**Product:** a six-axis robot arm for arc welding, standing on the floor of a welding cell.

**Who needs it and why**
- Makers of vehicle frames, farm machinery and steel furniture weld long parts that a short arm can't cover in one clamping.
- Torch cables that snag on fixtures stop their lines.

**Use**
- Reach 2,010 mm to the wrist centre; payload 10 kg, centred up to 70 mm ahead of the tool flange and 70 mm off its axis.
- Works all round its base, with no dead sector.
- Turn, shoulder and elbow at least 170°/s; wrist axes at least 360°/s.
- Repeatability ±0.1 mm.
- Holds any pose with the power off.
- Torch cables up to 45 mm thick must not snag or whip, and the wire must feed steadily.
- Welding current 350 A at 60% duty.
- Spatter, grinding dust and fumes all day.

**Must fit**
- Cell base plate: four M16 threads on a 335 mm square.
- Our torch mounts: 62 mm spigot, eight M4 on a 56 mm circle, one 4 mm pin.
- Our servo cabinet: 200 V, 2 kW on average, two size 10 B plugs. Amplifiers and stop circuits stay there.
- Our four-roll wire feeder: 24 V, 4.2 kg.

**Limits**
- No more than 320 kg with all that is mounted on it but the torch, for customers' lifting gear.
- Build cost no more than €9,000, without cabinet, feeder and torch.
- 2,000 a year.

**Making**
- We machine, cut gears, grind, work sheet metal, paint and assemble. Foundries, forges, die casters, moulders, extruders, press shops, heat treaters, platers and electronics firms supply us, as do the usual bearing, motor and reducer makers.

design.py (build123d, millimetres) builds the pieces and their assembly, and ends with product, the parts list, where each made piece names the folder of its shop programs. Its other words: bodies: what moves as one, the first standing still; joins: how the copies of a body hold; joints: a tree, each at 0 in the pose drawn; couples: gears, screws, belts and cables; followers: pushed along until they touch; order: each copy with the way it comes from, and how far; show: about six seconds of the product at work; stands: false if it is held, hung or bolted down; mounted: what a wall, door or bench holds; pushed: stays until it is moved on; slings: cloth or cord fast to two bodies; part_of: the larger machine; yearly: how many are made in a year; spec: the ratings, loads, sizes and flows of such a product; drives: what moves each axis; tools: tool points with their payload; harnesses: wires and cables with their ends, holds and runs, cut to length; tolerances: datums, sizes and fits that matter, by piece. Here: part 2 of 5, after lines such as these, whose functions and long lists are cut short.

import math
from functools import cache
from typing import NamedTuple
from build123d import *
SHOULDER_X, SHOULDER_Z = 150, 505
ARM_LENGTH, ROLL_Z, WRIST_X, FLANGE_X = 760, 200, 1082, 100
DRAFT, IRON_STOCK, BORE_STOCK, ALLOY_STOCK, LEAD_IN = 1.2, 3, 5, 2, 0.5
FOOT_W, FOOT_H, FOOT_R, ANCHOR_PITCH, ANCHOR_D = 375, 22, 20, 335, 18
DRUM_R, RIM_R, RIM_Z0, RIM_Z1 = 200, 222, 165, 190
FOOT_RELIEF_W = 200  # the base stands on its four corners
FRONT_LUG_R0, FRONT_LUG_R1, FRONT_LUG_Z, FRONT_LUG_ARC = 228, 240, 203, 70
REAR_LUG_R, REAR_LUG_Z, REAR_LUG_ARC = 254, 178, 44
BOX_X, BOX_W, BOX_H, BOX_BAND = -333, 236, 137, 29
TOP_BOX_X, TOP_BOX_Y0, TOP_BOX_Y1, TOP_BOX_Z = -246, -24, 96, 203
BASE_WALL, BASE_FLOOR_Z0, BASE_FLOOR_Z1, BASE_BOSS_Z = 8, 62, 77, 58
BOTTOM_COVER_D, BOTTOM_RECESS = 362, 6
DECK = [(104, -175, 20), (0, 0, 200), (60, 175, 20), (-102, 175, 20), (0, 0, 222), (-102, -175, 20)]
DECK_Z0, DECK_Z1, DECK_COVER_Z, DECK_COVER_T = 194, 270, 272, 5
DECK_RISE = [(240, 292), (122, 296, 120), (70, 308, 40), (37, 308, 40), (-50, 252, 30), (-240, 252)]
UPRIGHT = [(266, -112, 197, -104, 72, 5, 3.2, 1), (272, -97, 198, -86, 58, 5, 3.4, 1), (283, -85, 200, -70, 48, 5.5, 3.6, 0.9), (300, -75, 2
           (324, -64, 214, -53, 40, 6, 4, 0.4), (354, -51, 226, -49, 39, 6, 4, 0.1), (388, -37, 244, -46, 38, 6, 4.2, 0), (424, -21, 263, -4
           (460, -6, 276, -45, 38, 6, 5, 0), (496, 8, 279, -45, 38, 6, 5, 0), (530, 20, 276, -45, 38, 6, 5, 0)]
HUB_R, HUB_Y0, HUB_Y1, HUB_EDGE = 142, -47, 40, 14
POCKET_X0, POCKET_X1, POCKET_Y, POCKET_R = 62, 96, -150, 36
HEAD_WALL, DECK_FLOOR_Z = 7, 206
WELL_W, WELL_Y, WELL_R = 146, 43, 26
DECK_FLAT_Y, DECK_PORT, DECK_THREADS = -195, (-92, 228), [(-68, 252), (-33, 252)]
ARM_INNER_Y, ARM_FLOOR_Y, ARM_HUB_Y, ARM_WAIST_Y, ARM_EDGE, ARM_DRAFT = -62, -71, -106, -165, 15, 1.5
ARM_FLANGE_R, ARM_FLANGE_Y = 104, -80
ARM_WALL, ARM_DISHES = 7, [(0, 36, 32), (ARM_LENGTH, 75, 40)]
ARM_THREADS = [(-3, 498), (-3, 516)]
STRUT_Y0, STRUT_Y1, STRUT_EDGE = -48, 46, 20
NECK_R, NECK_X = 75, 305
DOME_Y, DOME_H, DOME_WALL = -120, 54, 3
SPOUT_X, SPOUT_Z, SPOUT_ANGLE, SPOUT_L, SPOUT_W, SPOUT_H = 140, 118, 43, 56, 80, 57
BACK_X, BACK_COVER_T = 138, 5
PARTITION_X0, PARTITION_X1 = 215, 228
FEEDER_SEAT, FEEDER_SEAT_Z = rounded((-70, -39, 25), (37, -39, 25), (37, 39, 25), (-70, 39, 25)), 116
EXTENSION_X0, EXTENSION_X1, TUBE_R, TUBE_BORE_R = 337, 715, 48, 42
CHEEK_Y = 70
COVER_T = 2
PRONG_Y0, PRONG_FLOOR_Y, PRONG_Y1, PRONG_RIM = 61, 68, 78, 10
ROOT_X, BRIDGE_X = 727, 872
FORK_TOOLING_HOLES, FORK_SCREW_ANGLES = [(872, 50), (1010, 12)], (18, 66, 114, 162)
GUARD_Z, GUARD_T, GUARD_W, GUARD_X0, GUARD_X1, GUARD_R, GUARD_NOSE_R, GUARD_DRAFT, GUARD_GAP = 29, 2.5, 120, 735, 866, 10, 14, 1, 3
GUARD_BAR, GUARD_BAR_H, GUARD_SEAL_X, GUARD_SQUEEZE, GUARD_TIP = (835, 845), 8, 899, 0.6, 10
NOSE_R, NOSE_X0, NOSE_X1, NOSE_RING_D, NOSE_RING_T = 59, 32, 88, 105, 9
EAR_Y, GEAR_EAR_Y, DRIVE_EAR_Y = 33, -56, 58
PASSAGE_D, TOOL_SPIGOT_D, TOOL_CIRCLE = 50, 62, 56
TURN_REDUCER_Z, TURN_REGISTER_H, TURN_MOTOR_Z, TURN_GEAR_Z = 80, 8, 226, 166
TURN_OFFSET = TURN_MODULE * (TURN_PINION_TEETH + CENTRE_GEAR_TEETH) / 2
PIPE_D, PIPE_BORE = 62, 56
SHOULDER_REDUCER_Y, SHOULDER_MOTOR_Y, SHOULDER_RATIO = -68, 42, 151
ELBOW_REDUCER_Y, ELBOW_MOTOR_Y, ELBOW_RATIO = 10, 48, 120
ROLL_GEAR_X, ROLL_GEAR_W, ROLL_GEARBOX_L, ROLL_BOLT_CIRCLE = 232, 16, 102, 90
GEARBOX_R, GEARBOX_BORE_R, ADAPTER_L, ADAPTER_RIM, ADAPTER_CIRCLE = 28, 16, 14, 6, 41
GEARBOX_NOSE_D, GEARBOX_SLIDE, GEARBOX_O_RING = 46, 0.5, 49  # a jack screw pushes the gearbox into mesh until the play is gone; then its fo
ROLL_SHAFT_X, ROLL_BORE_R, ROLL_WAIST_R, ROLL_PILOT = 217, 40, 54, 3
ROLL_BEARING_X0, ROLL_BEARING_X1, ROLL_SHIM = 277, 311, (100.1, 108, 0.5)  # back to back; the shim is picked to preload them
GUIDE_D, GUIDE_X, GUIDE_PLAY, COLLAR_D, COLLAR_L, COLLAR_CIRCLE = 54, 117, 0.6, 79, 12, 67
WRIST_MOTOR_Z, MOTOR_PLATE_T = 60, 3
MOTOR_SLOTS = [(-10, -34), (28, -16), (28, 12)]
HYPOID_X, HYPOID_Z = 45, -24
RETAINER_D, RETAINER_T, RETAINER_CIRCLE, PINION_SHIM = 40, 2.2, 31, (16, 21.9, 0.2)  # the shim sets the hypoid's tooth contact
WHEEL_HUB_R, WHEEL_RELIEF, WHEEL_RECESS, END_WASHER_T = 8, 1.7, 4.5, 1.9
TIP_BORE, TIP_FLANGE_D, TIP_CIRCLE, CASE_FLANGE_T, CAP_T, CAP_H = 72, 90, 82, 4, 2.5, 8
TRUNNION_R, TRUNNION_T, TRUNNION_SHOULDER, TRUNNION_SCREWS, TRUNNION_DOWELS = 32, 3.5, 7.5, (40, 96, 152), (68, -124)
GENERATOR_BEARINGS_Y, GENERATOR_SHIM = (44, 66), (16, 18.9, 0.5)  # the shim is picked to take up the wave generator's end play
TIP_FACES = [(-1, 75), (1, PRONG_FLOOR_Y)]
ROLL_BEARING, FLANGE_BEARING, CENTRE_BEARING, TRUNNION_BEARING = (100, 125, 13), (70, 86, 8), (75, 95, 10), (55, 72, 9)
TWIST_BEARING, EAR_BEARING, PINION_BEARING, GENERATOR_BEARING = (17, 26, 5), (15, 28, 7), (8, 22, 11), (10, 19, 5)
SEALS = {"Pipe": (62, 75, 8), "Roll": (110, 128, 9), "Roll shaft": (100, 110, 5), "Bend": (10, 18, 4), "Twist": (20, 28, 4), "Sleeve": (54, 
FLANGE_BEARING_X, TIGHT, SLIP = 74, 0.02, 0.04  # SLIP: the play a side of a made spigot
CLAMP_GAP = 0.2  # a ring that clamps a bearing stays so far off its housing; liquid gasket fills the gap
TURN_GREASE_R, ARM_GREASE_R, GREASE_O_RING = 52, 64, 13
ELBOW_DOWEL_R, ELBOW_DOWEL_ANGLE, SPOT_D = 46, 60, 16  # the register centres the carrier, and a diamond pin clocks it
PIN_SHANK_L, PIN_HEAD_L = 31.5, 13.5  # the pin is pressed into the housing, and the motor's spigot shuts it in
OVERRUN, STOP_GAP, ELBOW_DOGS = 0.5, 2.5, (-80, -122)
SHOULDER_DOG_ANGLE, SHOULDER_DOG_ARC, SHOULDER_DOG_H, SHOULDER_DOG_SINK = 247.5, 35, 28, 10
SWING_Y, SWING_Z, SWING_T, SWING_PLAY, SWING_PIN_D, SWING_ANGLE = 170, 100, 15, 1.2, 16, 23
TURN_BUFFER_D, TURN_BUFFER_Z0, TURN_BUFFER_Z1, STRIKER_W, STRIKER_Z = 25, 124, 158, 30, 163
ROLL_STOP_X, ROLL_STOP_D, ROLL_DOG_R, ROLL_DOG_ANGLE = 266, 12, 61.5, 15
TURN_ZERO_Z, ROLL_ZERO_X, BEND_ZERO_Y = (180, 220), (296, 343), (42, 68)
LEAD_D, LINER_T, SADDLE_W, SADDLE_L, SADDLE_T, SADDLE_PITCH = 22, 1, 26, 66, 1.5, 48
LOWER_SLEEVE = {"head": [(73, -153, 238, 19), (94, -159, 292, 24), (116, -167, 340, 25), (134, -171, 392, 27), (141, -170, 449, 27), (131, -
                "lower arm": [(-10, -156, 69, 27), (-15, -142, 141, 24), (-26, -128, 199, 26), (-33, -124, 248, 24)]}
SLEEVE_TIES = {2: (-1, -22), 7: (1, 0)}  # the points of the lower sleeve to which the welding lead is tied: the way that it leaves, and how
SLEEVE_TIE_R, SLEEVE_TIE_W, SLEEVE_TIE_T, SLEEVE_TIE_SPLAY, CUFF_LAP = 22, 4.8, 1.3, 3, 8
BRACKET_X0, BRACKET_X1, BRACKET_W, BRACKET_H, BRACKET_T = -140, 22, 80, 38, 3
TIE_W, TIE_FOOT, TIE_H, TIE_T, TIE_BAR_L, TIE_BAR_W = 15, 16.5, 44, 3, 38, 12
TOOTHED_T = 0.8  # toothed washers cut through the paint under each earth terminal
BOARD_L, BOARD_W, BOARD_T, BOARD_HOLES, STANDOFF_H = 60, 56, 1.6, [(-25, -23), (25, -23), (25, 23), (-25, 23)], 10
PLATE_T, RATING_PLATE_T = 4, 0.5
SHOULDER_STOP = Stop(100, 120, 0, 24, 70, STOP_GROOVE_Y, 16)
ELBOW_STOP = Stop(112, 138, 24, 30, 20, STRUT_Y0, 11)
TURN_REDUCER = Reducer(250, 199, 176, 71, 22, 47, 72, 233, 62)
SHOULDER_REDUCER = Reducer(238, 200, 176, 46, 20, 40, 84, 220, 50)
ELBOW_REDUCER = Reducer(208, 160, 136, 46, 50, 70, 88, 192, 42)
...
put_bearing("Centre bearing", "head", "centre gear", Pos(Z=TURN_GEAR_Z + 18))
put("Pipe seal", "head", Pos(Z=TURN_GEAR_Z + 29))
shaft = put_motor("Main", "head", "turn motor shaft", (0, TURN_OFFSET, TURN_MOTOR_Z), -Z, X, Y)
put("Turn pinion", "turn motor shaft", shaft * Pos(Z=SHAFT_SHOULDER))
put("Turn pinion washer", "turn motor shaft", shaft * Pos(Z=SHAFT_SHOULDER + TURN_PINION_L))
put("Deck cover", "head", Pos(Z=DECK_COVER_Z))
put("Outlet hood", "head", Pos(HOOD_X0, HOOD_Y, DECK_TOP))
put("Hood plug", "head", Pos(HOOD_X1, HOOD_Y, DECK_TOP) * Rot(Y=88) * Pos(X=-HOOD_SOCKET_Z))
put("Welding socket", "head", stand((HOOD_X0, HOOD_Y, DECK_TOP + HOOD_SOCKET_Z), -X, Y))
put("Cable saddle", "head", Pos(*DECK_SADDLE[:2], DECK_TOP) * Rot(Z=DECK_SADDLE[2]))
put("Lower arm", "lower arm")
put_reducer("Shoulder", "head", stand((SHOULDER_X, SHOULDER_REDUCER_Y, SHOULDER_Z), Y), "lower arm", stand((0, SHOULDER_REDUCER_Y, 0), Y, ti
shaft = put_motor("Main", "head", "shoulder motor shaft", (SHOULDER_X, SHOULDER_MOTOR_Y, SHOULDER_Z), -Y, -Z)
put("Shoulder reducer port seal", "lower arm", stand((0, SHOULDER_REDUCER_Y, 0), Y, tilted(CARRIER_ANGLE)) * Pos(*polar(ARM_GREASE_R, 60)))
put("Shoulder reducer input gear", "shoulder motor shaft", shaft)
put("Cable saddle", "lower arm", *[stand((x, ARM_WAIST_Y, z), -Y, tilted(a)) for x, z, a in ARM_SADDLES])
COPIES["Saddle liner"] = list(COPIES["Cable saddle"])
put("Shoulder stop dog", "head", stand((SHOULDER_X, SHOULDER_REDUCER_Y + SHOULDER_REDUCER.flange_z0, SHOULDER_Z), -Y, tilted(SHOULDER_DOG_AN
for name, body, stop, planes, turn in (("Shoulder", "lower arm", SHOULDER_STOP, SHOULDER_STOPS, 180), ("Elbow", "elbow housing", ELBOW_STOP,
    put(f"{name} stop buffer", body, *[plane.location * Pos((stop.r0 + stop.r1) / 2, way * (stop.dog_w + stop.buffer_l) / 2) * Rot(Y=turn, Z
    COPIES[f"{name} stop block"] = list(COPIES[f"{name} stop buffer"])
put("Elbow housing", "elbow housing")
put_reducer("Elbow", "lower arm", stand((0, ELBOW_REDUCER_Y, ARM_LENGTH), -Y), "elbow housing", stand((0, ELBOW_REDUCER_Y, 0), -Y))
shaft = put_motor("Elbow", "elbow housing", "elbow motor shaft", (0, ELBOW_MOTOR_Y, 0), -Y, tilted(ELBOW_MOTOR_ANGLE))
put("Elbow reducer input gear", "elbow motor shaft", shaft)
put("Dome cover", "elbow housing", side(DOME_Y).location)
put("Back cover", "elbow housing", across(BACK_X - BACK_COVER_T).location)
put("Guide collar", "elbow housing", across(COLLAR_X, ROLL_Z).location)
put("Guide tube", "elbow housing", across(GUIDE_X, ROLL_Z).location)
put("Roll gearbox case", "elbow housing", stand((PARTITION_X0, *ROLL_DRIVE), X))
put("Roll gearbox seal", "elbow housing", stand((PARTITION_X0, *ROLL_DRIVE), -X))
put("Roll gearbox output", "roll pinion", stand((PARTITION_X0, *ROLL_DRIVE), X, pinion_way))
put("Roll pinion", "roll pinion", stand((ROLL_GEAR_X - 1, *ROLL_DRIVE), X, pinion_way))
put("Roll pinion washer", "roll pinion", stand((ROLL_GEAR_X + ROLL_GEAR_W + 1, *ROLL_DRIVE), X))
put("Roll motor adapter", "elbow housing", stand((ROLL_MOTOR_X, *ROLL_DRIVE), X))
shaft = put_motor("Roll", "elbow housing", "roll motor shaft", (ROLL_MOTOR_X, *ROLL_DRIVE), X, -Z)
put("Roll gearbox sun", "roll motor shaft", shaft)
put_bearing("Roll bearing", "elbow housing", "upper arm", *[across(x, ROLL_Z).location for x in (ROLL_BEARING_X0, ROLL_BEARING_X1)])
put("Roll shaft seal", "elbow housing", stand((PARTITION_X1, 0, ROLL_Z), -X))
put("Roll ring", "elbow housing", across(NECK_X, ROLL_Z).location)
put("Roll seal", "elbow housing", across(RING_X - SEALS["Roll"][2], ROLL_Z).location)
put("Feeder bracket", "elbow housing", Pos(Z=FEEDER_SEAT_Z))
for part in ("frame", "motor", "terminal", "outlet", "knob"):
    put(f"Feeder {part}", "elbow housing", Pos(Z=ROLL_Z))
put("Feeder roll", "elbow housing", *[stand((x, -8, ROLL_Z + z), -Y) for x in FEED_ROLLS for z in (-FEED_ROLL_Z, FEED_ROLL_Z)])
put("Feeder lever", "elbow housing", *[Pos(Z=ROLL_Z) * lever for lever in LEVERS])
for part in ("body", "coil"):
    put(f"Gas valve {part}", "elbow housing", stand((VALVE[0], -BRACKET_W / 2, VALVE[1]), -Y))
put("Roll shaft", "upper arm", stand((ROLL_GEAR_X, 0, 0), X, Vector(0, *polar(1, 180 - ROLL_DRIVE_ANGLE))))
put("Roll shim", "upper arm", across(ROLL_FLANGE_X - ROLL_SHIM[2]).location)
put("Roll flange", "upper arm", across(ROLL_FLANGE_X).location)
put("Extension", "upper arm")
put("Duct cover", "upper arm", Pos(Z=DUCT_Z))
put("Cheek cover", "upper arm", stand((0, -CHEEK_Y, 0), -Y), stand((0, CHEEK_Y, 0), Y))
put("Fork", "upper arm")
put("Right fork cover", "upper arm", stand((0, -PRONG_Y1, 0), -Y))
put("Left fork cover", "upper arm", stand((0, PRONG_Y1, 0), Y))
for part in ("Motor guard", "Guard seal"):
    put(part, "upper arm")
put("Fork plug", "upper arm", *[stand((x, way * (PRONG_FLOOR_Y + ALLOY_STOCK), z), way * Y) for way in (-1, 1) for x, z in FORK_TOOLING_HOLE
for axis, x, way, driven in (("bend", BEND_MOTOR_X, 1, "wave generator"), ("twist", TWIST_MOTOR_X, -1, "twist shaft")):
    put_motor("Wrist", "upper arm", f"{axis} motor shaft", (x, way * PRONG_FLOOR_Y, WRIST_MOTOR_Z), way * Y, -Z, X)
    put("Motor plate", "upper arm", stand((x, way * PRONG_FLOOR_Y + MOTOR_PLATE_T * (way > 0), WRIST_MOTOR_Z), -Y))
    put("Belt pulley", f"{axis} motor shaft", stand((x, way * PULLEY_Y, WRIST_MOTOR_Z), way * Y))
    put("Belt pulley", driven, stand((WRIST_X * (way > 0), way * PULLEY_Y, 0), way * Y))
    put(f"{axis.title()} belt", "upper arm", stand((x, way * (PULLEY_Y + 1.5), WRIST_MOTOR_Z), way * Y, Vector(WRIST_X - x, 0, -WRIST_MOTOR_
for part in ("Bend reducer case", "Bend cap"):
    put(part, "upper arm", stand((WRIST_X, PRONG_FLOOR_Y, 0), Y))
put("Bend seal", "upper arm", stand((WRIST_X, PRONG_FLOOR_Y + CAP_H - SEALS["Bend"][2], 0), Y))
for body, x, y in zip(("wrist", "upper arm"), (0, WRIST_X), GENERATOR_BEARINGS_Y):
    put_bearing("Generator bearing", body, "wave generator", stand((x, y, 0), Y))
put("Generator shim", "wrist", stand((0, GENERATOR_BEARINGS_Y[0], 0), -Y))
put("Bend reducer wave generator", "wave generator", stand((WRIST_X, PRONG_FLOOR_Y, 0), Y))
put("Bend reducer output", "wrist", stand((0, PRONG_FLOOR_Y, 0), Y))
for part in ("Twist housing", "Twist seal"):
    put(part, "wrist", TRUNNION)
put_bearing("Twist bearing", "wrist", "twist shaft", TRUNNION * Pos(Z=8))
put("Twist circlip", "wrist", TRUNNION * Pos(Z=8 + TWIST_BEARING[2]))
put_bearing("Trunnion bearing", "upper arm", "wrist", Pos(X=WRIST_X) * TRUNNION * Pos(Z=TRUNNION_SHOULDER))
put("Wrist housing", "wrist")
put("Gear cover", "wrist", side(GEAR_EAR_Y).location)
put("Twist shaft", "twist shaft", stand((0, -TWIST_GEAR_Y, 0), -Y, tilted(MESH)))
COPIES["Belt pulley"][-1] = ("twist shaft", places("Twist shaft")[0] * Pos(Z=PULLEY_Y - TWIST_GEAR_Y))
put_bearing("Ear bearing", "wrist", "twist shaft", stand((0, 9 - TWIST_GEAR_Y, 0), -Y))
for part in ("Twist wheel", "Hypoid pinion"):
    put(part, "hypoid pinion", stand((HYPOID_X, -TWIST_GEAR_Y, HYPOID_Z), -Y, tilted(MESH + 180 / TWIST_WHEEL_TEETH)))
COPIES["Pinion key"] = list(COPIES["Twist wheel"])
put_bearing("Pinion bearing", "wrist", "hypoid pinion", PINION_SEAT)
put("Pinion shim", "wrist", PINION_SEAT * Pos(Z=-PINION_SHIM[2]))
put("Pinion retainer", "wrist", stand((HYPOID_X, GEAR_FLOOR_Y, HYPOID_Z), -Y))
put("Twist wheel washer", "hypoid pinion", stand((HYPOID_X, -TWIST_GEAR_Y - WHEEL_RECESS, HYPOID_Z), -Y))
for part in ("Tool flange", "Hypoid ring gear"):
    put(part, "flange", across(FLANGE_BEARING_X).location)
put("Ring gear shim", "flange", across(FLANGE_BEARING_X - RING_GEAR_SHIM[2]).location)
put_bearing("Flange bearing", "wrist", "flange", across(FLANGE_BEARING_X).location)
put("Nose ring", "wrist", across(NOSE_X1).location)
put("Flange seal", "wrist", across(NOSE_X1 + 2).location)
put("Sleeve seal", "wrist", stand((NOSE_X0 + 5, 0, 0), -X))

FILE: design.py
# Tie brackets: the leg stands at the origin, and the foot lies along +x.
TIES = [("base", stand((-124, -14, BASE_FLOOR_Z0), -Z, -Y), "Base"),
        ("head", stand((-82, -116, DECK_FLOOR_Z), Z, -X), "Turning head"),
        ("head", stand((POCKET_X0, POCKET_Y + 6, DECK_FLOOR_Z), Z, Y), "Turning head"),
        ("head", stand((102, 77, DECK_Z1), Z, -X), "Turning head"),
        *[("lower arm", stand((x, ARM_FLOOR_Y, z), -Y, -X), "Lower arm") for x, z in ARM_TIES],
        ("elbow housing", stand((PARTITION_X0 + 2, *polar(53, 122, 0, ROLL_Z)), -X, Vector(0, *polar(1, 122))), "Elbow housing"),
        ("elbow housing", stand((175, DOME_Y, 135), -Y, tilted(SPOUT_ANGLE + 90)), "Elbow housing")]
for body, place, _ in TIES:
    put("Tie bracket", body, place)
put("Sleeve cuff", "head")
put("Lower sleeve", "lower arm")
put("Upper sleeve", "lower arm")


def centre_line(rows):
    """A sleeve's points, and the line through them."""
    points = [(FRAMES[body] * Pos(*at)).position for body, line in rows.items() for *at, _ in line]
    return points, Edge.make_spline(points)


LEAD_LOOP = Pos(SLEEVE_TIE_R + SLEEVE_TIE_T + LEAD_D / 2 + 0.6, 0) * Rot(Y=SLEEVE_TIE_SPLAY)
for body, (k, (sense, angle)) in zip(LOWER_SLEEVE, SLEEVE_TIES.items()):
    marks, line = centre_line(LOWER_SLEEVE)
    way = sense * line.tangent_at(marks[k])
    put("Sleeve tie", body, FRAMES[body].inverse() * stand(marks[k], way, way.cross(way.cross(HEAD.y_axis.direction))) * Rot(Z=angle))


# ================================================================ screws, holes and seats
class Screws(NamedTuple):
    """Like screws whose heads bear at points and look along out; grip is what they clamp."""

    name: str
    standard: str
    d: int
    length: int
    body: str
    points: list
    out: Vector
    through: tuple
    grip: float
    into: str
    sink: float = 0  # depth of the counterbore
    wall: float = 0  # the thread runs through a wall so thick
    washer: float = 0  # a washer so thick lies under the head, in the counterbore


class Bore(NamedTuple):
    """A drilled hole; out points out of its mouth."""

    at: Vector
    out: Vector
    d: float
    depth: float
    kind: str = "plain"  # plain, counterbore, countersunk, tapped or reamed
    pitch: float = 0


class Dowel(NamedTuple):
    """A parallel pin whose outer end lies at a point; seats are (piece, where its hole starts below that end, depth)."""

    name: str
    d: int
    length: int
    body: str
    at: Vector
    out: Vector
    seats: list
    tight: float = 0  # its holes are reamed so much under its size


class Seat(NamedTuple):
    """A round seat milled into a casting; at is the middle of its floor."""

    what: str
    at: tuple
    out: Vector
    d: float
    depth: float
    fit: bool = True
    lead_in: bool = True


CAP, DOMED, SUNK, GRUB, PLUG = "ISO4762", "ISO7380", "ISO10642", "ISO4026", "DIN 908"
SHOULDER = SHOULDER_X, SHOULDER_Z
MOTOR_FLANGE = {130: 12, 80: 6, 40: 5}
TIE_HOLE = TIE_FOOT - 4.5
TURN_GREASE_OUTLET, ELBOW_GREASE_INLET = Vector(0, -DECK_FLAT_Y - 1.5, DECK_FLOOR_Z), Vector(-110, 19, 0)
ROLL_GREASE_INLET, ROLL_GREASE_OUTLET = Vector(236, 0, 288), Vector(ROLL_STOP_X, NECK_R - 1.5, ROLL_Z)
WRIST_GREASE_OUTLET, WRIST_GREASE_WAY = Vector(0, GEAR_FLOOR_Y - 2.5, 36.5), Vector(56, GEAR_FLOOR_Y, -2)
ARM_GREASE_PORTS = [*spots(side(ARM_HUB_Y + 1), [polar(ARM_GREASE_R, CARRIER_ANGLE - 60)]), Vector(0, ARM_HUB_Y - 1, ARM_LENGTH)]
SPARE_PORT, = spots(side(DECK_FLAT_Y + 0.5), [DECK_PORT])


def pitch_of(screws):
    return 1 if screws.standard == PLUG else METRIC[screws.d][0]


def around(piece, points, z, copy=0):
    """Points on a copy, in the frame of its body."""
    body, place = COPIES[piece][copy]
    return [(FRAMES[body].inverse() * place * Pos(u, v, z)).position for u, v in points]


def grid(us, vs):
    return [(u, v) for u in us for v in vs]


SCREWS = [
    Screws("Turn carrier screw", CAP, 12, 40, "base", spots(level(BASE_BOSS_Z), groups(71, 0, (-20, 0, 20))), -Z, ("Base",), TURN_REDUCER_Z - BASE_BOSS_Z, "Turn reducer carrier"),
    Screws("Grease hose fitting", "", 10, 12, "base", [Vector(0, TURN_GREASE_R, BASE_BOSS_Z)], -Z, (), 0, "Base", wall=22),
    Screws("Turn grease plug", PLUG, 10, 8, "head", [TURN_GREASE_OUTLET], Y, (), 0, "Turning head"),
    Screws("Spare port plug", PLUG, 10, 8, "head", [SPARE_PORT], -Y, (), 0, "Turning head"),
    Screws("Bottom cover screw", DOMED, 5, 8, "base", around("Bottom cover", ring(348, 6, 30), 0), -Z, ("Bottom cover",), COVER_T, "Base"),
    Screws("Box lid screw", CAP, 5, 8, "base", around("Box lid", grid((BOX_X + 8, TOP_BOX_X - 10), (TOP_BOX_Y0 + 10, TOP_BOX_Y1 - 10)), COVER_T), Z, ("Box lid",), COVER_T, "Base"),
    Screws("Connector plate screw", CAP, 5, 10, "base", spots(across(PLATE_FACE), [*grid((-106, -30, 106), (11, 125)), (-13, 176), (85, 176)]), -X, ("Connector plate",), PLATE_T, "Base"),
    *[Screws("Cabinet socket screw", CAP, 4, 8, "base", around("Cabinet socket", grid((-41.5, 41.5), (-16, 16)), 4, k), -X, (f"Cabinet socket-{k + 1}",), 4, "Connector plate", wall=PLATE_T) for k in (0, 1)],
    Screws("Feeder socket screw", CAP, 3, 6, "base", around("Feeder socket", grid((-13, 13), (-13, 13)), 3), -X, ("Feeder socket",), 3, "Connector plate", wall=PLATE_T),
    Screws("Welding inlet screw", CAP, 4, 8, "base", around("Welding socket", ring(38, 2), 4), -X, ("Welding socket",), 4, "Connector plate", wall=PLATE_T),
    Screws("Battery screw", CAP, 3, 6, "base", around("Encoder battery", ring(60, 2), 3), X, ("Encoder battery",), 3, "Connector plate", wall=PLATE_T),
    Screws("Board screw", CAP, 3, 6, "base", around("Battery board", BOARD_HOLES, BOARD_T), X, (), BOARD_T, ""),
    Screws("Earth screw", CAP, 8, 12, "base", around("Earth lug", [(0, 0)], 3), Z, ("Earth lug",), 3 + TOOTHED_T, "Base"),
    *[Screws("Bonding screw", CAP, 5, 8, "base", around("Bonding washer", [(0, 0)], TOOTHED_T, k), out, (), TOOTHED_T, into, wall=wall)
      for k, (out, into, wall) in enumerate(((X, "Connector plate", PLATE_T), (-Z, "Base", 0)))],
    Screws("Turn case screw", CAP, 10, 40, "head", around("Turn reducer case", ring(TURN_REDUCER.circle, 16, skip=(4, 12)), TURN_REDUCER.flange_z0), -Z, ("Turn reducer case",), 25, "Turning head"),
    *[Screws(f"{axis} motor screw", CAP, 8, 25, body, around(stator, ring(MAIN_MOTOR.circle, 4, 45), -12, k), out, (f"{stator}-{k + 1}",), 12, into)
      for axis, body, stator, k, out, into in (("Turn", "head", "Main motor stator", 0, Z, "Turning head"), ("Shoulder", "head", "Main motor stator", 1, Y, "Turning head"),
                                               ("Elbow", "elbow housing", "Elbow motor stator", 0, Y, "Elbow housing"))],
    Screws("Turn pinion screw, thread lock", CAP, 8, 25, "turn motor shaft", around("Turn pinion washer", [(0, 0)], 4), -Z, ("Turn pinion washer",), 7, "Main motor rotor"),
    Screws("Shoulder gear screw, thread lock", CAP, 8, 25, "shoulder motor shaft", around("Shoulder reducer input gear", [(0, 0)], SHOULDER_INPUT_END), -Y, ("Shoulder reducer input gear",), 6, ""),
    Screws("Shoulder case screw", CAP, 10, 35, "head", around("Shoulder stop dog", CASE_BOLTS[2:], 0), -Y, ("Shoulder reducer case",), 20, "Turning head"),
    Screws("Shoulder dog screw", CAP, 10, 55, "head", around("Shoulder stop dog", CASE_BOLTS[:2], SHOULDER_DOG_H - SHOULDER_DOG_SINK), -Y, ("Shoulder stop dog", "Shoulder reducer case"),
           SHOULDER_DOG_H - SHOULDER_DOG_SINK + 20, "Turning head"),
    Screws("Shoulder grease plug", PLUG, 10, 8, "head", spots(side(SHOULDER_MOTOR_Y), ring(150, 2, 90, *SHOULDER)), Y, (), 0, "Turning head", wall=21),
    *[Screws("Buffer screw, thread lock", CAP, 5, 16, body, around(buffer, [(0, 0)], 5.5, k), out, (f"{buffer}-{k + 1}",), 5.5, into, sink=stop.buffer_t - 5.5)
      for buffer, stop, out, body, into in (("Shoulder stop block", SHOULDER_STOP, Y, "lower arm", "Lower arm"),
                                            ("Elbow stop block", ELBOW_STOP, -Y, "elbow housing", "Elbow housing")) for k in (0, 1)],
    Screws("Deck cover screw", CAP, 6, 12, "head", spots(level(DECK_TOP), DECK_SCREWS), Z, ("Deck cover",), DECK_COVER_T, "Turning head", wall=10),
    Screws("Hood screw", CAP, 5, 10, "head", around("Outlet hood", [(28, -36), (28, 36)], 5), Z, ("Outlet hood",), 5, "Deck cover", wall=DECK_COVER_T),
    Screws("Welding outlet screw", CAP, 4, 8, "head", around("Welding socket", ring(38, 2), 4, 1), -X, (), 4, "Outlet hood", wall=6),
    Screws("Deck saddle screw", CAP, 5, 8, "head", around("Cable saddle", ring(SADDLE_PITCH, 2), SADDLE_T), Z, ("Cable saddle",), SADDLE_T, "Deck cover", wall=DECK_COVER_T),
    Screws("Arm saddle screw", CAP, 5, 8, "lower arm", [p for k in (1, 2) for p in around("Cable saddle", ring(SADDLE_PITCH, 2), SADDLE_T, k)], -Y, (), SADDLE_T, "Lower arm", wall=ARM_WALL),
    Screws("Shoulder carrier screw", CAP, 10, 45, "lower arm", around("Shoulder reducer carrier", groups(74, 0, (-25.5, -8.5, 8.5, 25.5)) + groups(52, 0, (-12, 12)), -27), -Y,
           ("Lower arm",), 27, "Shoulder reducer carrier", sink=17),
    Screws("Arm grease plug", PLUG, 10, 8, "lower arm", ARM_GREASE_PORTS, -Y, (), 0, "Lower arm", wall=13),
    Screws("Elbow case screw", CAP, 8, 30, "lower arm", around("Elbow reducer case", ring(ELBOW_REDUCER.circle, 16, 11.25), ELBOW_REDUCER.flange_z0), Y, ("Elbow reducer case",), 20, "Lower arm"),
    Screws("Elbow carrier screw", CAP, 10, 35, "elbow housing", around("Elbow reducer carrier", groups(43, 0, (-32, 0, 32)), -20), Y, ("Elbow housing",), 20, "Elbow reducer carrier",
           sink=11.5, washer=2),
    Screws("Elbow gear screw, thread lock", CAP, 8, 80, "elbow motor shaft", around("Elbow reducer input gear", [(0, 0)], ELBOW_INPUT_END), -Y, ("Elbow reducer input gear",),
           ELBOW_INPUT_END - ELBOW_MOTOR.shaft_l, "Elbow motor rotor"),
    Screws("Elbow grease plug", PLUG, 10, 8, "elbow housing", [ELBOW_GREASE_INLET], -X, (), 0, "Elbow housing"),
    Screws("Roll ring screw", CAP, 4, 35, "elbow housing", around("Roll ring", ring(139, 12, 15), 22), X, ("Roll ring",), 22, "Elbow housing", sink=8),
    Screws("Roll shaft screw", CAP, 6, 140, "upper arm", spots(across(ROLL_SHAFT_X), ring(ROLL_BOLT_CIRCLE, 12)), -X, ("Roll shaft", "Roll flange"), EXTENSION_X0 + 3 - ROLL_SHAFT_X, "Extension"),
    *[Screws("Roll grease plug", PLUG, 10, 8, "elbow housing", [at], out, (), 0, "Elbow housing", wall=9.5) for at, out in ((ROLL_GREASE_INLET, Z), (ROLL_GREASE_OUTLET, Y))],
    Screws("Roll jack screw, thread lock", GRUB, 5, 16, "elbow housing", around("Roll gearbox case", [(-GEARBOX_R - 16, 0)], -6), -Y, (), 0, "Elbow housing", wall=12),
    Screws("Guide collar screw", CAP, 4, 12, "elbow housing", around("Guide collar", ring(COLLAR_CIRCLE, 3), 4.5), -X, ("Guide collar",), COLLAR_L - 4.5, "Back cover", sink=4.5, wall=BACK_COVER_T),
    *[Screws("Guide tube screw, thread lock", GRUB, 5, 16, "elbow housing", [Vector(COLLAR_X + COLLAR_L / 2, 0, ROLL_Z) + out * (PASSAGE_D / 2 + 16.2)], out, (), 0, "Guide collar", wall=15)
      for out in (Z, -Z)],
    Screws("Roll gearbox screw", CAP, 5, 16, "elbow housing", around("Roll gearbox case", grid((-10, 10), (-37, 37)), -8), -X, ("Roll gearbox case",), 8, "Elbow housing"),
    Screws("Roll motor screw", CAP, 4, 12, "elbow housing", around("Roll motor stator", ring(ROLL_MOTOR.circle, 4, 45), -6), -X, ("Roll motor stator",), 6, "Roll motor adapter", wall=ADAPTER_RIM + 3),
    Screws("Roll adapter screw", CAP, 4, 12, "elbow housing", around("Roll motor adapter", ring(ADAPTER_CIRCLE, 4), ADAPTER_L - 5), -X, ("Roll motor adapter",), 5, "Roll gearbox case", sink=5),
    Screws("Roll pinion screw, thread lock", CAP, 5, 12, "roll pinion", around("Roll pinion washer", [(0, 0)], 2), X, ("Roll pinion washer",), 3, "Roll gearbox output"),
    Screws("Back cover screw", CAP, 4, 12, "elbow housing", around("Back cover", [polar(66, a, 0, ROLL_Z) for a in (-100, -38, 24, 86)] + [(-96, 151)], 0), -X, ("Back cover",), BACK_COVER_T, "Elbow housing"),
    Screws("Dome screw", CAP, 4, 12, "elbow housing", around("Dome cover", DOME_NOTCHES, 5), -Y, ("Dome cover",), 5, "Elbow housing"),
    Screws("Feeder bracket screw, thread lock", CAP, 6, 16, "elbow housing", around("Feeder bracket", grid((-26, 12), (-20, 20)), BRACKET_T), Z, ("Feeder bracket",), BRACKET_T, "Elbow housing"),
    *[Screws("Feeder screw, thread lock", CAP, 8, 16, "elbow housing", spots(side(way * BRACKET_W / 2), grid(xs, [FEEDER_SEAT_Z + 24])), way * Y, ("Feeder bracket",), BRACKET_T, "Feeder frame")
      for way, xs in ((-1, [-66]), (1, [-100, -30]))],
    Screws("Feeder motor screw", CAP, 5, 40, "elbow housing", spots(side(-8), [(x, ROLL_Z + z) for x, z in ((-75, -34), (-51, -34), (-63, 10.5))]), -Y, ("Feeder frame",), 30, "Feeder motor"),
    Screws("Gas valve screw", CAP, 3, 8, "elbow housing", around("Gas valve body", VALVE_SCREWS, 5), -Y, ("Gas valve body",), 5, "Feeder bracket", wall=BRACKET_T),
    Screws("Duct cover screw", DOMED, 4, 8, "upper arm", around("Duct cover", [*grid((420, 508, 596, 664), (-25, 25)), (366, 0)], COVER_T), Z, ("Duct cover",), COVER_T, "Extension"),
    *[Screws("Cheek cover screw", DOMED, 4, 8, "upper arm", around("Cheek cover", grid((420, 508, 596), (-24, 24)), COVER_T, k), out, (f"Cheek cover-{k + 1}",), COVER_T, "Extension")
      for k, out in enumerate((-Y, Y))],
    Screws("Fork screw", CAP, 6, 25, "upper arm", spots(across(ROOT_X), [polar(58, way * a) for way in (-1, 1) for a in FORK_SCREW_ANGLES]), X, ("Fork",), ROOT_X - EXTENSION_X1, "Extension"),
    *[Screws("Fork cover screw", CAP, 4, 12, "upper arm", spots(side(way * (PRONG_Y1 + 5)), FORK_NOTCHES), way * Y, (cover,), 5, "Fork")
      for way, cover in ((-1, "Right fork cover"), (1, "Left fork cover"))],
    Screws("Motor guard screw", DOMED, 4, 10, "upper arm", spots(level(GUARD_Z - GUARD_T), grid([sum(GUARD_BAR) / 2], (-40, 40))), -Z, ("Motor guard",), GUARD_T, "Fork", wall=GUARD_BAR_H),
    *[Screws("Motor plate screw, thread lock", CAP, 4, 10, "upper arm", around("Motor plate", MOTOR_SLOTS, MOTOR_PLATE_T * k, k), out, (), MOTOR_PLATE_T, "Fork", wall=7) for k, out in enumerate((Y, -Y))],
    *[Screws("Wrist motor screw, thread lock", CAP, 4, 8, "upper arm", around("Motor plate", ring(WRIST_MOTOR.circle, 2, 45), MOTOR_PLATE_T * k, k), out, (f"Motor plate-{k + 1}",), MOTOR_PLATE_T,
             f"Wrist motor stator-{k + 1}") for k, out in enumerate((Y, -Y))],
    *[Screws("Pulley screw, thread lock", DOMED, 3, 8, COPIES["Belt pulley"][k][0], around("Belt pulley", [(0, 0)], 9, k), out, (f"Belt pulley-{k + 1}",), 2, into)
      for k, (out, into) in enumerate(((Y, "Wrist motor rotor"), (Y, "Bend reducer wave generator"), (-Y, ""), (-Y, "Twist shaft")))],
    Screws("Bend case screw", CAP, 3, 12, "upper arm", around("Bend cap", ring(TIP_CIRCLE, 12), CASE_FLANGE_T + CAP_T), Y, ("Bend cap", "Bend reducer case"), CASE_FLANGE_T + CAP_T, "Fork", wall=7),
    Screws("Wrist grease plug", "", 5, 5, "upper arm", around("Bend cap", ring(40, 2, 80), CAP_H), Y, (), 0, "Bend cap", wall=5.5),
    Screws("Wrist grease plug", "", 5, 5, "wrist", [WRIST_GREASE_OUTLET], Z, (), 0, "Wrist housing", wall=10),
    Screws("Twist housing screw", CAP, 3, 12, "wrist", around("Twist housing", [polar(TRUNNION_R, MESH + way * a) for way in (-1, 1) for a in TRUNNION_SCREWS], TRUNNION_T), -Y,
           ("Twist housing", "Gear cover"), TRUNNION_T + COVER_T, "Wrist housing"),
    Screws("Bend output screw", CAP, 3, 20, "wrist", around("Bend reducer output", ring(58, 12, 15), -4), Y, ("Bend reducer output",), 14, "Wrist housing", sink=6),
    Screws("Pinion retaining screw, thread lock", SUNK, 3, 8, "wrist", around("Pinion retainer", ring(RETAINER_CIRCLE, 3, 90), RETAINER_T), -Y, ("Pinion retainer",), RETAINER_T, "Wrist housing"),
    Screws("Twist wheel screw, thread lock", SUNK, 3, 8, "hypoid pinion", around("Twist wheel washer", [(0, 0)], END_WASHER_T), -Y, ("Twist wheel washer",), END_WASHER_T + CLAMP_GAP, "Hypoid pinion"),
    Screws("Gear cover screw", DOMED, 3, 8, "wrist", spots(side(GEAR_COVER_Y), [(30, -54.5), (74, -41), (70, 26), (30, 30)]), -Y, ("Gear cover",), COVER_T, "Wrist housing"),
    Screws("Ring gear screw", CAP, 3, 16, "flange", around("Hypoid ring gear", ring(61, 4, 22.5), -12), -X, ("Hypoid ring gear",), 10, "Tool flange"),
    Screws("Nose ring screw", CAP, 3, 12, "wrist", around("Nose ring", ring(95, 8, 22.5), 5.5), X, ("Nose ring",), 5.5, "Wrist housing", sink=3.5),
    Screws("Grease nipple", "", 6, 6, "wrist", [Vector(63, 0, NOSE_R + 3)], Z, (), 0, "Wrist housing", wall=21),
    *[Screws("Tie bracket screw", CAP, 5, 8, body, [(place * Pos(TIE_HOLE, 0, TIE_T)).position], place.z_axis.direction, (f"Tie bracket-{k + 1}",), TIE_T, into,
             wall=12 if body == "head" else 0)
      for k, (body, place, into) in enumerate(TIES)],
]
for screws in SCREWS:
    put(screws.name, screws.body, *[stand(point, screws.out) for point in screws.points])
ANCHORS = grid(*[(-ANCHOR_PITCH / 2, ANCHOR_PITCH / 2)] * 2)
put("Anchor washer", "base", *[Pos(x, y, FOOT_H) for x, y in ANCHORS])
put("Anchor bolt", "base", *[Pos(x, y, FOOT_H + 3) for x, y in ANCHORS])
COPIES["Elbow carrier washer"] = [(body, place * Pos(Z=-2)) for body, place in COPIES["Elbow carrier screw"]]

DOWELS = [
    Dowel("Swinging dog pin", SWING_PIN_D, 55, "base", Vector(0, DRUM_R, SWING_Z), Y, [("Base", 0, 56)], TIGHT),
    Dowel("Elbow carrier dowel", 12, PIN_SHANK_L + PIN_HEAD_L, "elbow housing", *around("Elbow reducer carrier", [polar(ELBOW_DOWEL_R, ELBOW_DOWEL_ANGLE)], -PIN_SHANK_L), Y, [("Elbow housing", 0, 33)]),
    *[Dowel("Roll stop dog", ROLL_STOP_D, 20, "upper arm", ROLL_STOP_X * X + ROLL_DOG_R * out, out, [("Roll shaft", ROLL_DOG_R - ROLL_WAIST_R, 16)], TIGHT)
      for out in (Vector(0, *polar(1, way * ROLL_DOG_ANGLE)) for way in (-1, 1))],
    Dowel("Roll stop pin", ROLL_STOP_D, 65, "elbow housing", Vector(ROLL_STOP_X, DOME_Y, ROLL_Z), -Y, [("Elbow housing", 0, 58)], TIGHT),
    *[Dowel("Twist housing dowel", 3, 12, "wrist", at, -Y, [("Twist housing", 0, TRUNNION_T + 1), ("Wrist housing", TRUNNION_T + COVER_T, 7)])
      for at in around("Twist housing", [polar(TRUNNION_R, MESH + a) for a in TRUNNION_DOWELS], TRUNNION_T)],
]
for dowel in DOWELS:
    put(dowel.name, dowel.body, stand(dowel.at, -dowel.out))

DECK_DRAINS, ARM_DRAINS, LUG_HOLE = [(-170, -70), (-170, 70), (POCKET_X1, POCKET_Y)], [(-20, 216), (-41, 556)], (170, 654)
HEAD_TOOLING_HOLES = ring(SHOULDER_REDUCER.circle, 4, 0, *SHOULDER)  # they clamp the casting to its fixture

ZERO_HOLES = {
    "Base": [Bore(Vector(FRONT_LUG_R1, 0, TURN_ZERO_Z[0]), X, 6, 12, "reamed")],
    "Turning head": [Bore(Vector(DRUM_R, 0, TURN_ZERO_Z[1]), X, 6, 9, "reamed"), Bore(*spots(side(-34), [LUG_HOLE]), -Y, 8, 49, "reamed")],
    "Lower arm": [Bore(Vector(LUG_HOLE[0] - SHOULDER_X, ARM_INNER_Y, LUG_HOLE[1] - SHOULDER_Z), Y, 8, 12, "reamed"),
                  Bore(Vector(ELBOW_ZERO[0], STRUT_Y0 - STOP_GAP, ARM_LENGTH + ELBOW_ZERO[1]), Y, 8, 12, "reamed")],
    "Elbow housing": [Bore(*spots(side(STRUT_Y0), [ELBOW_ZERO]), -Y, 8, 54, "reamed"), Bore(Vector(ROLL_ZERO_X[0], NECK_R, ROLL_Z), Y, 4, 7, "reamed")],
    "Extension": [Bore(Vector(ROLL_ZERO_X[1], CHEEK_Y, 0), Y, 4, 7, "reamed")],
    "Fork": [Bore(Vector(WRIST_X, BEND_ZERO_Y[1], 52.5), Z, 3, 3.5, "reamed")],
    "Wrist housing": [Bore(Vector(0, BEND_ZERO_Y[0], 41), Z, 3, 5, "reamed")],
    "Nose ring": [Bore(Vector(47.5, 0, NOSE_RING_T), Z, 4, 5, "reamed")],  # with the tool flange's dowel hole
}
OTHER_HOLES = {
    "Base": [Bore(at, -Z, ANCHOR_D, FOOT_H) for at in spots(level(0), ANCHORS)]
    + [Bore(at, -Z, 12, 14, "reamed") for at in spots(level(0), [(174, -128), (174, 128)])],  # dowel holes
    "Turning head": [Bore(at, Z, 8, DECK_FLOOR_Z - DECK_Z0) for at in spots(level(DECK_FLOOR_Z), DECK_DRAINS)]
    + [Bore(at, Y, 8, 72) for at in spots(side(HUB_Y1), HEAD_TOOLING_HOLES)]
    + [Bore(TURN_GREASE_OUTLET, Y, 9, 56)] + [Bore(at, -Y, 6, HEAD_WALL + 2, "tapped", 1) for at in spots(side(DECK_FLAT_Y), DECK_THREADS)],
    "Elbow housing": [Bore(ELBOW_GREASE_INLET, -X, 9, 88), Bore(ROLL_GREASE_INLET, Z, 9, 26)],  # grease ways
    "Wrist housing": [Bore(WRIST_GREASE_WAY, -Y, 4, 9)],  # from the hypoid gears to the spur gears
    "Guide tube": [Bore(Vector(0, way * GUIDE_D / 2, COLLAR_X + COLLAR_L / 2 - GUIDE_X), way * Y, 5.1, 3) for way in (-1, 1)],
    "Shoulder stop dog": [Bore(at, Z, 17, SHOULDER_DOG_SINK, "counterbore") for at in spots(level(SHOULDER_DOG_H), CASE_BOLTS[:2])],
    "Swinging dog": [Bore(SWING_T * Z, Z, SWING_PIN_D + 0.25, SWING_T)],
    "Elbow reducer carrier": [Bore(Vector(polar(ELBOW_DOWEL_R, ELBOW_DOWEL_ANGLE)), -Z, 12, PIN_HEAD_L, "reamed")],
    "Turn reducer carrier": [Bore(Vector(0, TURN_GREASE_R), -Z, 8, 28)],
    "Shoulder reducer carrier": [Bore(Vector(polar(ARM_GREASE_R, 60)), -Z, 8, 28)],
    "Lower arm": [Bore(at, Y, 8, 12) for at in spots(side(ARM_INNER_Y), ARM_DRAINS)]
    + [Bore(ARM_GREASE_PORTS[0], -Y, 9, 38), Bore(*spots(side(ARM_FLANGE_Y - 8), [ARM_JACK]), -Y, 8, 31, "tapped", 1.25)]
    + [Bore(at, -Y, 5, ARM_WALL + 1.8, "tapped", 0.8) for at in spots(side(ARM_WAIST_Y), ARM_THREADS)],
    "Fork": [Bore(at, way * Y, 6.6, 12) for way in (-1, 1) for at in spots(side(way * (PRONG_FLOOR_Y + ALLOY_STOCK)), FORK_TOOLING_HOLES)],
    "Tool flange": [Bore(at, Z, 4, 8, "tapped", 0.7) for at in spots(level(FLANGE_X - FLANGE_BEARING_X), ring(TOOL_CIRCLE, 8))]
    + [Bore(Vector(*polar(TOOL_CIRCLE / 2, 67.5), FLANGE_X - FLANGE_BEARING_X), Z, 4, 6, "reamed")],
}

SEATS = {
    "Base": [
        Seat("bottom cover recess", (0, 0, BOTTOM_RECESS), -Z, BOTTOM_COVER_D + 2, BOTTOM_RECESS, False),
        Seat("bolt face", (0, 0, BASE_BOSS_Z), -Z, 186, 8, False),
        Seat("centre pipe bore", (0, 0, TURN_REDUCER_Z + 2), -Z, PIPE_D, TURN_REDUCER_Z + 2 - BASE_BOSS_Z),
        Seat("reducer register", (0, 0, TURN_REDUCER_Z), Z, TURN_REDUCER.hub_d, TURN_REGISTER_H),
        Seat("rim face", (0, 0, RIM_Z1), Z, 2 * FRONT_LUG_R0, FRONT_LUG_Z - RIM_Z1 + 1, False),
        *[Seat("buffer pocket", (way * TURN_BUFFER_X, SWING_Y, TURN_BUFFER_Z0), Z, TURN_BUFFER_D, TURN_BUFFER_Z1 - TURN_BUFFER_Z0, False) for way in (-1, 1)],
    ],
    "Turning head": [
        Seat("turn reducer register", (0, 0, TURN_REDUCER_Z + 62), -Z, TURN_REDUCER.body_d, 62 - TURN_REDUCER.flange_z1),
        Seat("centre bearing seat", (0, 0, TURN_GEAR_Z + 28), -Z, CENTRE_BEARING[1] - TIGHT, 11),
        Seat("inner ring relief", (0, 0, TURN_GEAR_Z + 29), -Z, 88, 1, False),
        Seat("pipe seal seat", (0, 0, TURN_GEAR_Z + 37), -Z, SEALS["Pipe"][1], 8),
        Seat("pipe clearance", (0, 0, DECK_FLOOR_Z + 1), -Z, PIPE_D + 3, 4, False),
        Seat("turn motor register", (0, TURN_OFFSET, TURN_MOTOR_Z - 7), Z, MAIN_MOTOR.spigot_d, 7),
        Seat("shoulder flange recess", (SHOULDER_X, SHOULDER_REDUCER_Y + SHOULDER_REDUCER.flange_z1, SHOULDER_Z), -Y, SHOULDER_REDUCER.flange_d + 4, 20, False),
        Seat("shoulder reducer register", (SHOULDER_X, 6, SHOULDER_Z), -Y, SHOULDER_REDUCER.body_d, 34),
        Seat("shoulder motor register", (SHOULDER_X, SHOULDER_MOTOR_Y - 7, SHOULDER_Z), Y, MAIN_MOTOR.spigot_d, 7),
        *[Seat("plug spot face", tuple(at), out, SPOT_D, 3, False) for at, out in ((TURN_GREASE_OUTLET, Y), (SPARE_PORT, -Y))],
    ],
    "Lower arm": [
        Seat("shoulder register", (0, SHOULDER_REDUCER_Y, 0), Y, SHOULDER_REDUCER.hub_d, ARM_INNER_Y - SHOULDER_REDUCER_Y),
        Seat("elbow register", (0, ELBOW_CASE_Y - 7, ARM_LENGTH), Y, ELBOW_REDUCER.body_d, 7),
        *[Seat("plug spot face", tuple(at), -Y, SPOT_D, 3, False) for at in ARM_GREASE_PORTS],
    ],
    "Elbow housing": [
        Seat("reducer clearance", (0, -38, 0), -Y, ELBOW_REDUCER.flange_d + 6, 11, False),
        Seat("screw head clearance", (0, -30.5, 0), -Y, ELBOW_REDUCER.flange_d, 7.5, False),
        Seat("reducer register", (0, ELBOW_REDUCER_Y, 0), -Y, ELBOW_REDUCER.hub_d, 4),
        *[Seat("plug spot face", tuple(at), out, SPOT_D, 3, False) for at, out in ((ELBOW_GREASE_INLET, -X), (ROLL_GREASE_INLET, Z), (ROLL_GREASE_OUTLET, Y))],
        Seat("motor register", (0, ELBOW_MOTOR_Y - 6.5, 0), Y, ELBOW_MOTOR.spigot_d, 6.5),
        Seat("roll bearing seat", (ROLL_BEARING_X0 - 6, 0, ROLL_Z), X, ROLL_BEARING[1] - TIGHT, NECK_X - ROLL_BEARING_X0 + 6),
        Seat("roll seal seat", (PARTITION_X1 - SEALS["Roll shaft"][2], 0, ROLL_Z), X, *SEALS["Roll shaft"][1:], lead_in=False),
        Seat("roll shaft clearance", (PARTITION_X0 - 3, 0, ROLL_Z), X, 104, 11, False),
        Seat("pinion passage", (PARTITION_X1 + 1, *ROLL_DRIVE), -X, GEARBOX_NOSE_D + 2 * GEARBOX_SLIDE, PARTITION_X1 + 1 - PARTITION_X0, False),
    ],
    "Extension": [Seat("roll flange register", (EXTENSION_X0 + 3, 0, 0), -X, SEALS["Roll"][0], 3)],
    "Fork": [
        Seat("extension register", (EXTENSION_X1 + 3.5, 0, 0), -X, FORK_SPIGOT_D, 3.5),
        Seat("guide tube bore", (ROOT_X + 1, 0, 0), -X, GUIDE_D + GUIDE_PLAY, ROOT_X - EXTENSION_X1 - 2.5),
        *[Seat("flange recess", (WRIST_X, way * y, 0), way * Y, TIP_FLANGE_D + 1, PRONG_Y1 - y, False) for way, y in TIP_FACES],
        *[Seat("prong bore", (WRIST_X, way * (PRONG_Y0 - 1), 0), way * Y, TIP_BORE + TIGHT * (way < 0), y - PRONG_Y0 + 1) for way, y in TIP_FACES],
    ],
    "Wrist housing": [
        Seat("flange bearing seat", (FLANGE_BEARING_X, 0, 0), X, FLANGE_BEARING[1], NOSE_X1 - FLANGE_BEARING_X),
        Seat("ring gear chamber", (48, 0, 0), X, 82, FLANGE_BEARING_X - 48, False),
        Seat("sleeve clearance", (NOSE_X0 - 1, 0, 0), X, 55, 17, False),
        Seat("sleeve seal seat", (NOSE_X0 + 5, 0, 0), -X, SEALS["Sleeve"][1], 5, lead_in=False),
        Seat("bend reducer register", (0, PRONG_FLOOR_Y - 18, 0), Y, 68, 8),
        Seat("generator bearing seat", (0, GENERATOR_BEARINGS_Y[0] - GENERATOR_SHIM[2], 0), Y, GENERATOR_BEARING[1] + TIGHT, 6 + GENERATOR_SHIM[2]),
        Seat("gear pocket", (0, GEAR_FLOOR_Y, 0), -Y, 54, GEAR_FLOOR_Y - GEAR_EAR_Y, False),
        Seat("gear pocket", (HYPOID_X, GEAR_FLOOR_Y, HYPOID_Z), -Y, 59, GEAR_FLOOR_Y - GEAR_EAR_Y, False),
        Seat("ear bearing seat", (0, GEAR_FLOOR_Y + 8.5, 0), -Y, EAR_BEARING[1] + TIGHT, 8.5),
        Seat("pinion bearing seat", (HYPOID_X, GEAR_FLOOR_Y + 10 + PINION_SHIM[2], HYPOID_Z), -Y, PINION_BEARING[1] - TIGHT / 2, 10 + PINION_SHIM[2]),
        Seat("plug spot face", tuple(WRIST_GREASE_OUTLET), Z, 10, 3, False),
        Seat("nipple spot face", (63, 0, NOSE_R + 3), Z, 12, 4, False),
        Seat("pinion clearance", (HYPOID_X, -20, HYPOID_Z), -Y, 13, 18, False),
    ],
}


@cache
def holes(piece):
    """All drilled holes of a piece, in its own coordinates."""
    found = {}

    def note(copy, frame, at, out, *size):
        name, _, number = copy.partition("-")
        if name == piece:
            into = places(piece)[int(number or 1) - 1].inverse() * frame
            at, tip = (into * Pos(at)).position, (into * Pos(at + out)).position
            at, out = (Vector([round(c, 6) for c in v]) for v in (at, tip - at))
            found.setdefault((*(round(c, 2) for c in at - out * size[1] / 2), size[0]), Bore(at, out, *size))

    for s in SCREWS:
        pitch, (clear, counterbore) = pitch_of(s), METRIC[s.d][1:3]
        for at in s.points:
            for copy in s.through:
                note(copy, FRAMES[s.body], at, s.out, clear, s.grip, "countersunk" if s.standard == SUNK else "plain")
                if s.sink:
                    note(copy, FRAMES[s.body], at + s.out * s.sink, s.out, 2 * s.d + 1 if s.washer else counterbore, s.sink + s.washer, "counterbore")
            note(s.into, FRAMES[s.body], at - s.out * s.grip, s.out, s.d, (s.wall or s.length - s.grip) + 2 * pitch + 0.2, "tapped", pitch)
    for pin in DOWELS:
        for copy, start, depth in pin.seats:
            note(copy, FRAMES[pin.body], pin.at - pin.out * start, pin.out, pin.d - pin.tight, depth, "reamed")
    return [*OTHER_HOLES.get(piece, []), *found.values(), *ZERO_HOLES.get(piece, [])]


def drilled_depth(hole):
    """How deep the drill's full diameter goes under a tap or a reamer."""
    return hole.depth + (1.6 * hole.pitch if hole.kind == "tapped" else 0.55)


def pilot_d(hole):
    return round(hole.d - hole.pitch + 0.001, 1) if hole.pitch else round(hole.d, 1) - (0.2 if hole.d <= 13 else 0.25)


def hole_shape(hole):
    r, depth = hole.d / 2, hole.depth
    if hole.kind in ("plain", "counterbore"):
        return rod(hole.d, hole.at, -depth * hole.out)
    if hole.kind == "countersunk":
        return turned([(0, 0), (SUNK_HEAD / 2, 0), (r, r - SUNK_HEAD / 2), (r, -depth), (0, -depth)], Plane(hole.at, z_dir=hole.out))
    core, floor = pilot_d(hole) / 2, drilled_depth(hole)
    return turned([(0, 0), (r, 0), (r, -depth), (core, -depth), (core, -floor), (0, -floor - 0.6 * core)], Plane(hole.at, z_dir=hole.out))


def seat_shape(seat):
    r, mouth = seat.d / 2, seat.depth
    lead_in = [(r, mouth - LEAD_IN), (r + LEAD_IN, mouth)] if seat.fit and seat.lead_in else [(r, mouth)]
    return turned([(0, 0), (r, 0), *lead_in, (0, mouth)], Plane(seat.at, z_dir=seat.out))


def machine(piece):
    """Cuts the seats and holes of a piece from the part that is being built."""
    if piece in SEATS:
        add([seat_shape(seat) for seat in SEATS[piece]], mode=Mode.SUBTRACT)
    if holes(piece):
        add([hole_shape(hole) for hole in holes(piece)], mode=Mode.SUBTRACT)


# ================================================================ castings
# Each has a skin (with its machining stock) and a room (what its cores leave hollow).
@cache
def base_skin():
    half, bottom = FOOT_W / 2, level(-IRON_STOCK)
    rear = BOX_X - IRON_STOCK - 2
    with BuildPart() as skin:
        add(blended([(0, -IRON_STOCK), (DRUM_R + 3, -IRON_STOCK), (DRUM_R + 3, FOOT_H + 1), (DRUM_R, FOOT_H + 5, 6), (DRUM_R, RIM_Z0, 8),
                     (RIM_R, RIM_Z0, 3), (RIM_R - 0.6, RIM_Z1 + IRON_STOCK, 2), (0, RIM_Z1 + IRON_STOCK)]))
        add(drafted(oblong(-half, half, -half, half, FOOT_R), bottom, FOOT_H + IRON_STOCK, edge=2))
        add(drafted(oblong(rear, -120, -BOX_W / 2 - 2, BOX_W / 2 + 2, 10), bottom, BOX_H + IRON_STOCK, edge=5))
        add(drafted(oblong(rear + 0.5, BOX_X + BOX_BAND, -BOX_W / 2 - 4, BOX_W / 2 + 4, 8), bottom, BOX_H + IRON_STOCK + 2, edge=4))
        add(drafted(oblong(rear + 2, TOP_BOX_X, TOP_BOX_Y0, TOP_BOX_Y1, 8), level(BOX_H - 10), TOP_BOX_Z + IRON_STOCK - BOX_H + 10))
        add(blended([(DRUM_R + 10, RIM_Z0), (FRONT_LUG_R1, RIM_Z0, 3), (FRONT_LUG_R1 - 1, FRONT_LUG_Z, 4), (FRONT_LUG_R0 - 2, FRONT_LUG_Z, 3),
                     (FRONT_LUG_R0 - 3, RIM_Z1 + 1), (DRUM_R + 10, RIM_Z1 + 1)], arc=FRONT_LUG_ARC))
        add(blended([(DRUM_R - 4, BOX_H - 4), (RIM_R, BOX_H - 4), (REAR_LUG_R, RIM_Z0, 4), (RIM_R, REAR_LUG_Z), (DRUM_R - 4, REAR_LUG_Z)],
                    Plane.XY.rotated((0, 0, 180)), REAR_LUG_ARC))
    return skin.part


@cache
def base_room():
    inner, half, boss = DRUM_R - BASE_WALL, BOX_W / 2 - BASE_WALL, TURN_REDUCER_Z + TURN_REGISTER_H
    with BuildPart() as room:
        add(prism(outline(oblong(-half, half, 10, BOX_H - BASE_WALL, 8), across(BOX_X + 12)), 150 * X))
        Cylinder(DRUM_R, RIM_Z1, align=ON_FACE, mode=Mode.SUBTRACT)
        add(blended([(0, -30), (165, -30), (165, 20, 4), (inner, 20, 6), (inner, BASE_FLOOR_Z0, 6), (92, BASE_FLOOR_Z0, 4),
                     (88, BASE_BOSS_Z - IRON_STOCK), (PIPE_D / 2 - IRON_STOCK, BASE_BOSS_Z - IRON_STOCK),
                     (PIPE_D / 2 - IRON_STOCK, boss), (98, boss), (104, BASE_FLOOR_Z1, 4),
                     (inner, BASE_FLOOR_Z1, 8), (inner, RIM_Z1 + 30), (0, RIM_Z1 + 30)]))
        rib = prism(polygon([(90, 70), (90, 52), (165, 16), (200, 16), (200, 70)], side(5)), -10 * Y)
        add([rib.rotate(Axis.Z, a) for a in (-135, -90, -45, 0, 45, 90, 135)], mode=Mode.SUBTRACT)
        near, far = SWING_Y - SWING_T / 2 - SWING_PLAY, SWING_Y + SWING_T / 2 + SWING_PLAY
        trim(block(-22, 22, near - 12, near, BASE_FLOOR_Z1 - 5, SWING_Z + 18, 4), block(-22, 22, far, DRUM_R, BASE_FLOOR_Z1 - 5, SWING_Z + 18, 4))  # the swinging dog's ears
        trim(*[block(*sorted((way * (TURN_BUFFER_X - 6), way * (TURN_BUFFER_X + 26))), near - 8, DRUM_R, BASE_FLOOR_Z1 - 5, TURN_BUFFER_Z1, 3) for way in (-1, 1)])  # and its cheeks
        add(prism(outline(oblong(-70, 70, 13, BASE_FLOOR_Z0 - 2, 10), across(-240)), 110 * X))  # cable way
        add(prism(outline(oblong(-98, 98, 19, BOX_H - 20, 10), across(BOX_X + 20)), -50 * X))
        add(prism(outline(oblong(TOP_BOX_Y0 + 20, TOP_BOX_Y1 - 20, BOX_H + 3, TOP_BOX_Z - 20, 10), across(BOX_X + 20)), -50 * X))
        add(prism(outline(oblong(BOX_X + 14, TOP_BOX_X - 14, TOP_BOX_Y0 + 14, TOP_BOX_Y1 - 14, 10), level(BOX_H - 20)), 110 * Z))
    return room.part


def make_base():
    with BuildPart() as base:
        add(base_skin())
        add(base_room(), mode=Mode.SUBTRACT)
        trim(beyond(-Z, 0), beyond(-X, BOX_X), beyond(Z, TOP_BOX_Z))
        trim(*[Rot(Z=a) * block(FOOT_W / 2 - 50, FOOT_W / 2 + 50, -FOOT_RELIEF_W / 2, FOOT_RELIEF_W / 2, -1, BOTTOM_RECESS, 25) for a in (-90, 0, 90)])
        machine("Base")
    return base.part


def motor_well(z, grow=0):
    return prism(outline(oblong(-WELL_W / 2, WELL_W / 2, WELL_Y, 260, WELL_R), level(z), grow), (DECK_Z1 + 50 - z) * Z)


def rise_at(x, y):
    """How far the deck's rise lifts the upright's foot."""
    def eased(value, start, end):
        return (1 - math.cos(math.pi * min(1, max(0, (value - start) / (end - start))))) / 2

    (x3, low, _), (x2, high, _), (x1, *_), (x0, *_) = DECK_RISE[1:5]
    return ((high - DECK_Z1) * eased(x, x0 + 10, x1 + 20) - (high - low) * eased(x, x2 - 10, x3 + 20)) * eased(y, 45, -45)


def upright(wall=0):
    rows = [(z - wall * share, x0 + 1.1 * wall, x1 - 1.1 * wall, y0 + wall, y1 - wall, rear, front, share) for z, x0, x1, y0, y1, rear, front, share in UPRIGHT]
    rows.insert(0, (rows[0][0] - 4, *rows[0][1:-1], 0))
    return Solid.make_loft([full_section(*row, lambda x, y: share * rise_at(x, y)) for *row, share in rows])


def deck_rise(wall=0):
    with BuildPart() as rise:
        extrude(outline(DECK, level(DECK_Z0 + 30), -wall), 200)
        extrude(polygon([(-240, 200), (240, 200), *DECK_RISE], side(0)).moved(Pos(Z=-1.2 * wall)), 220, both=True, mode=Mode.INTERSECT)
        fillet([e for e in rise.edges() if e.bounding_box().min.Z > DECK_Z0 + 35], 12 - wall)
        trim(prism(polygon([(-80, 330), (-50, 300, 60), (60, 255), (60, 200), (240, 200), (240, 330)], across(-240)), 480 * X).moved(Pos(Z=-1.2 * wall)))
    return rise.part
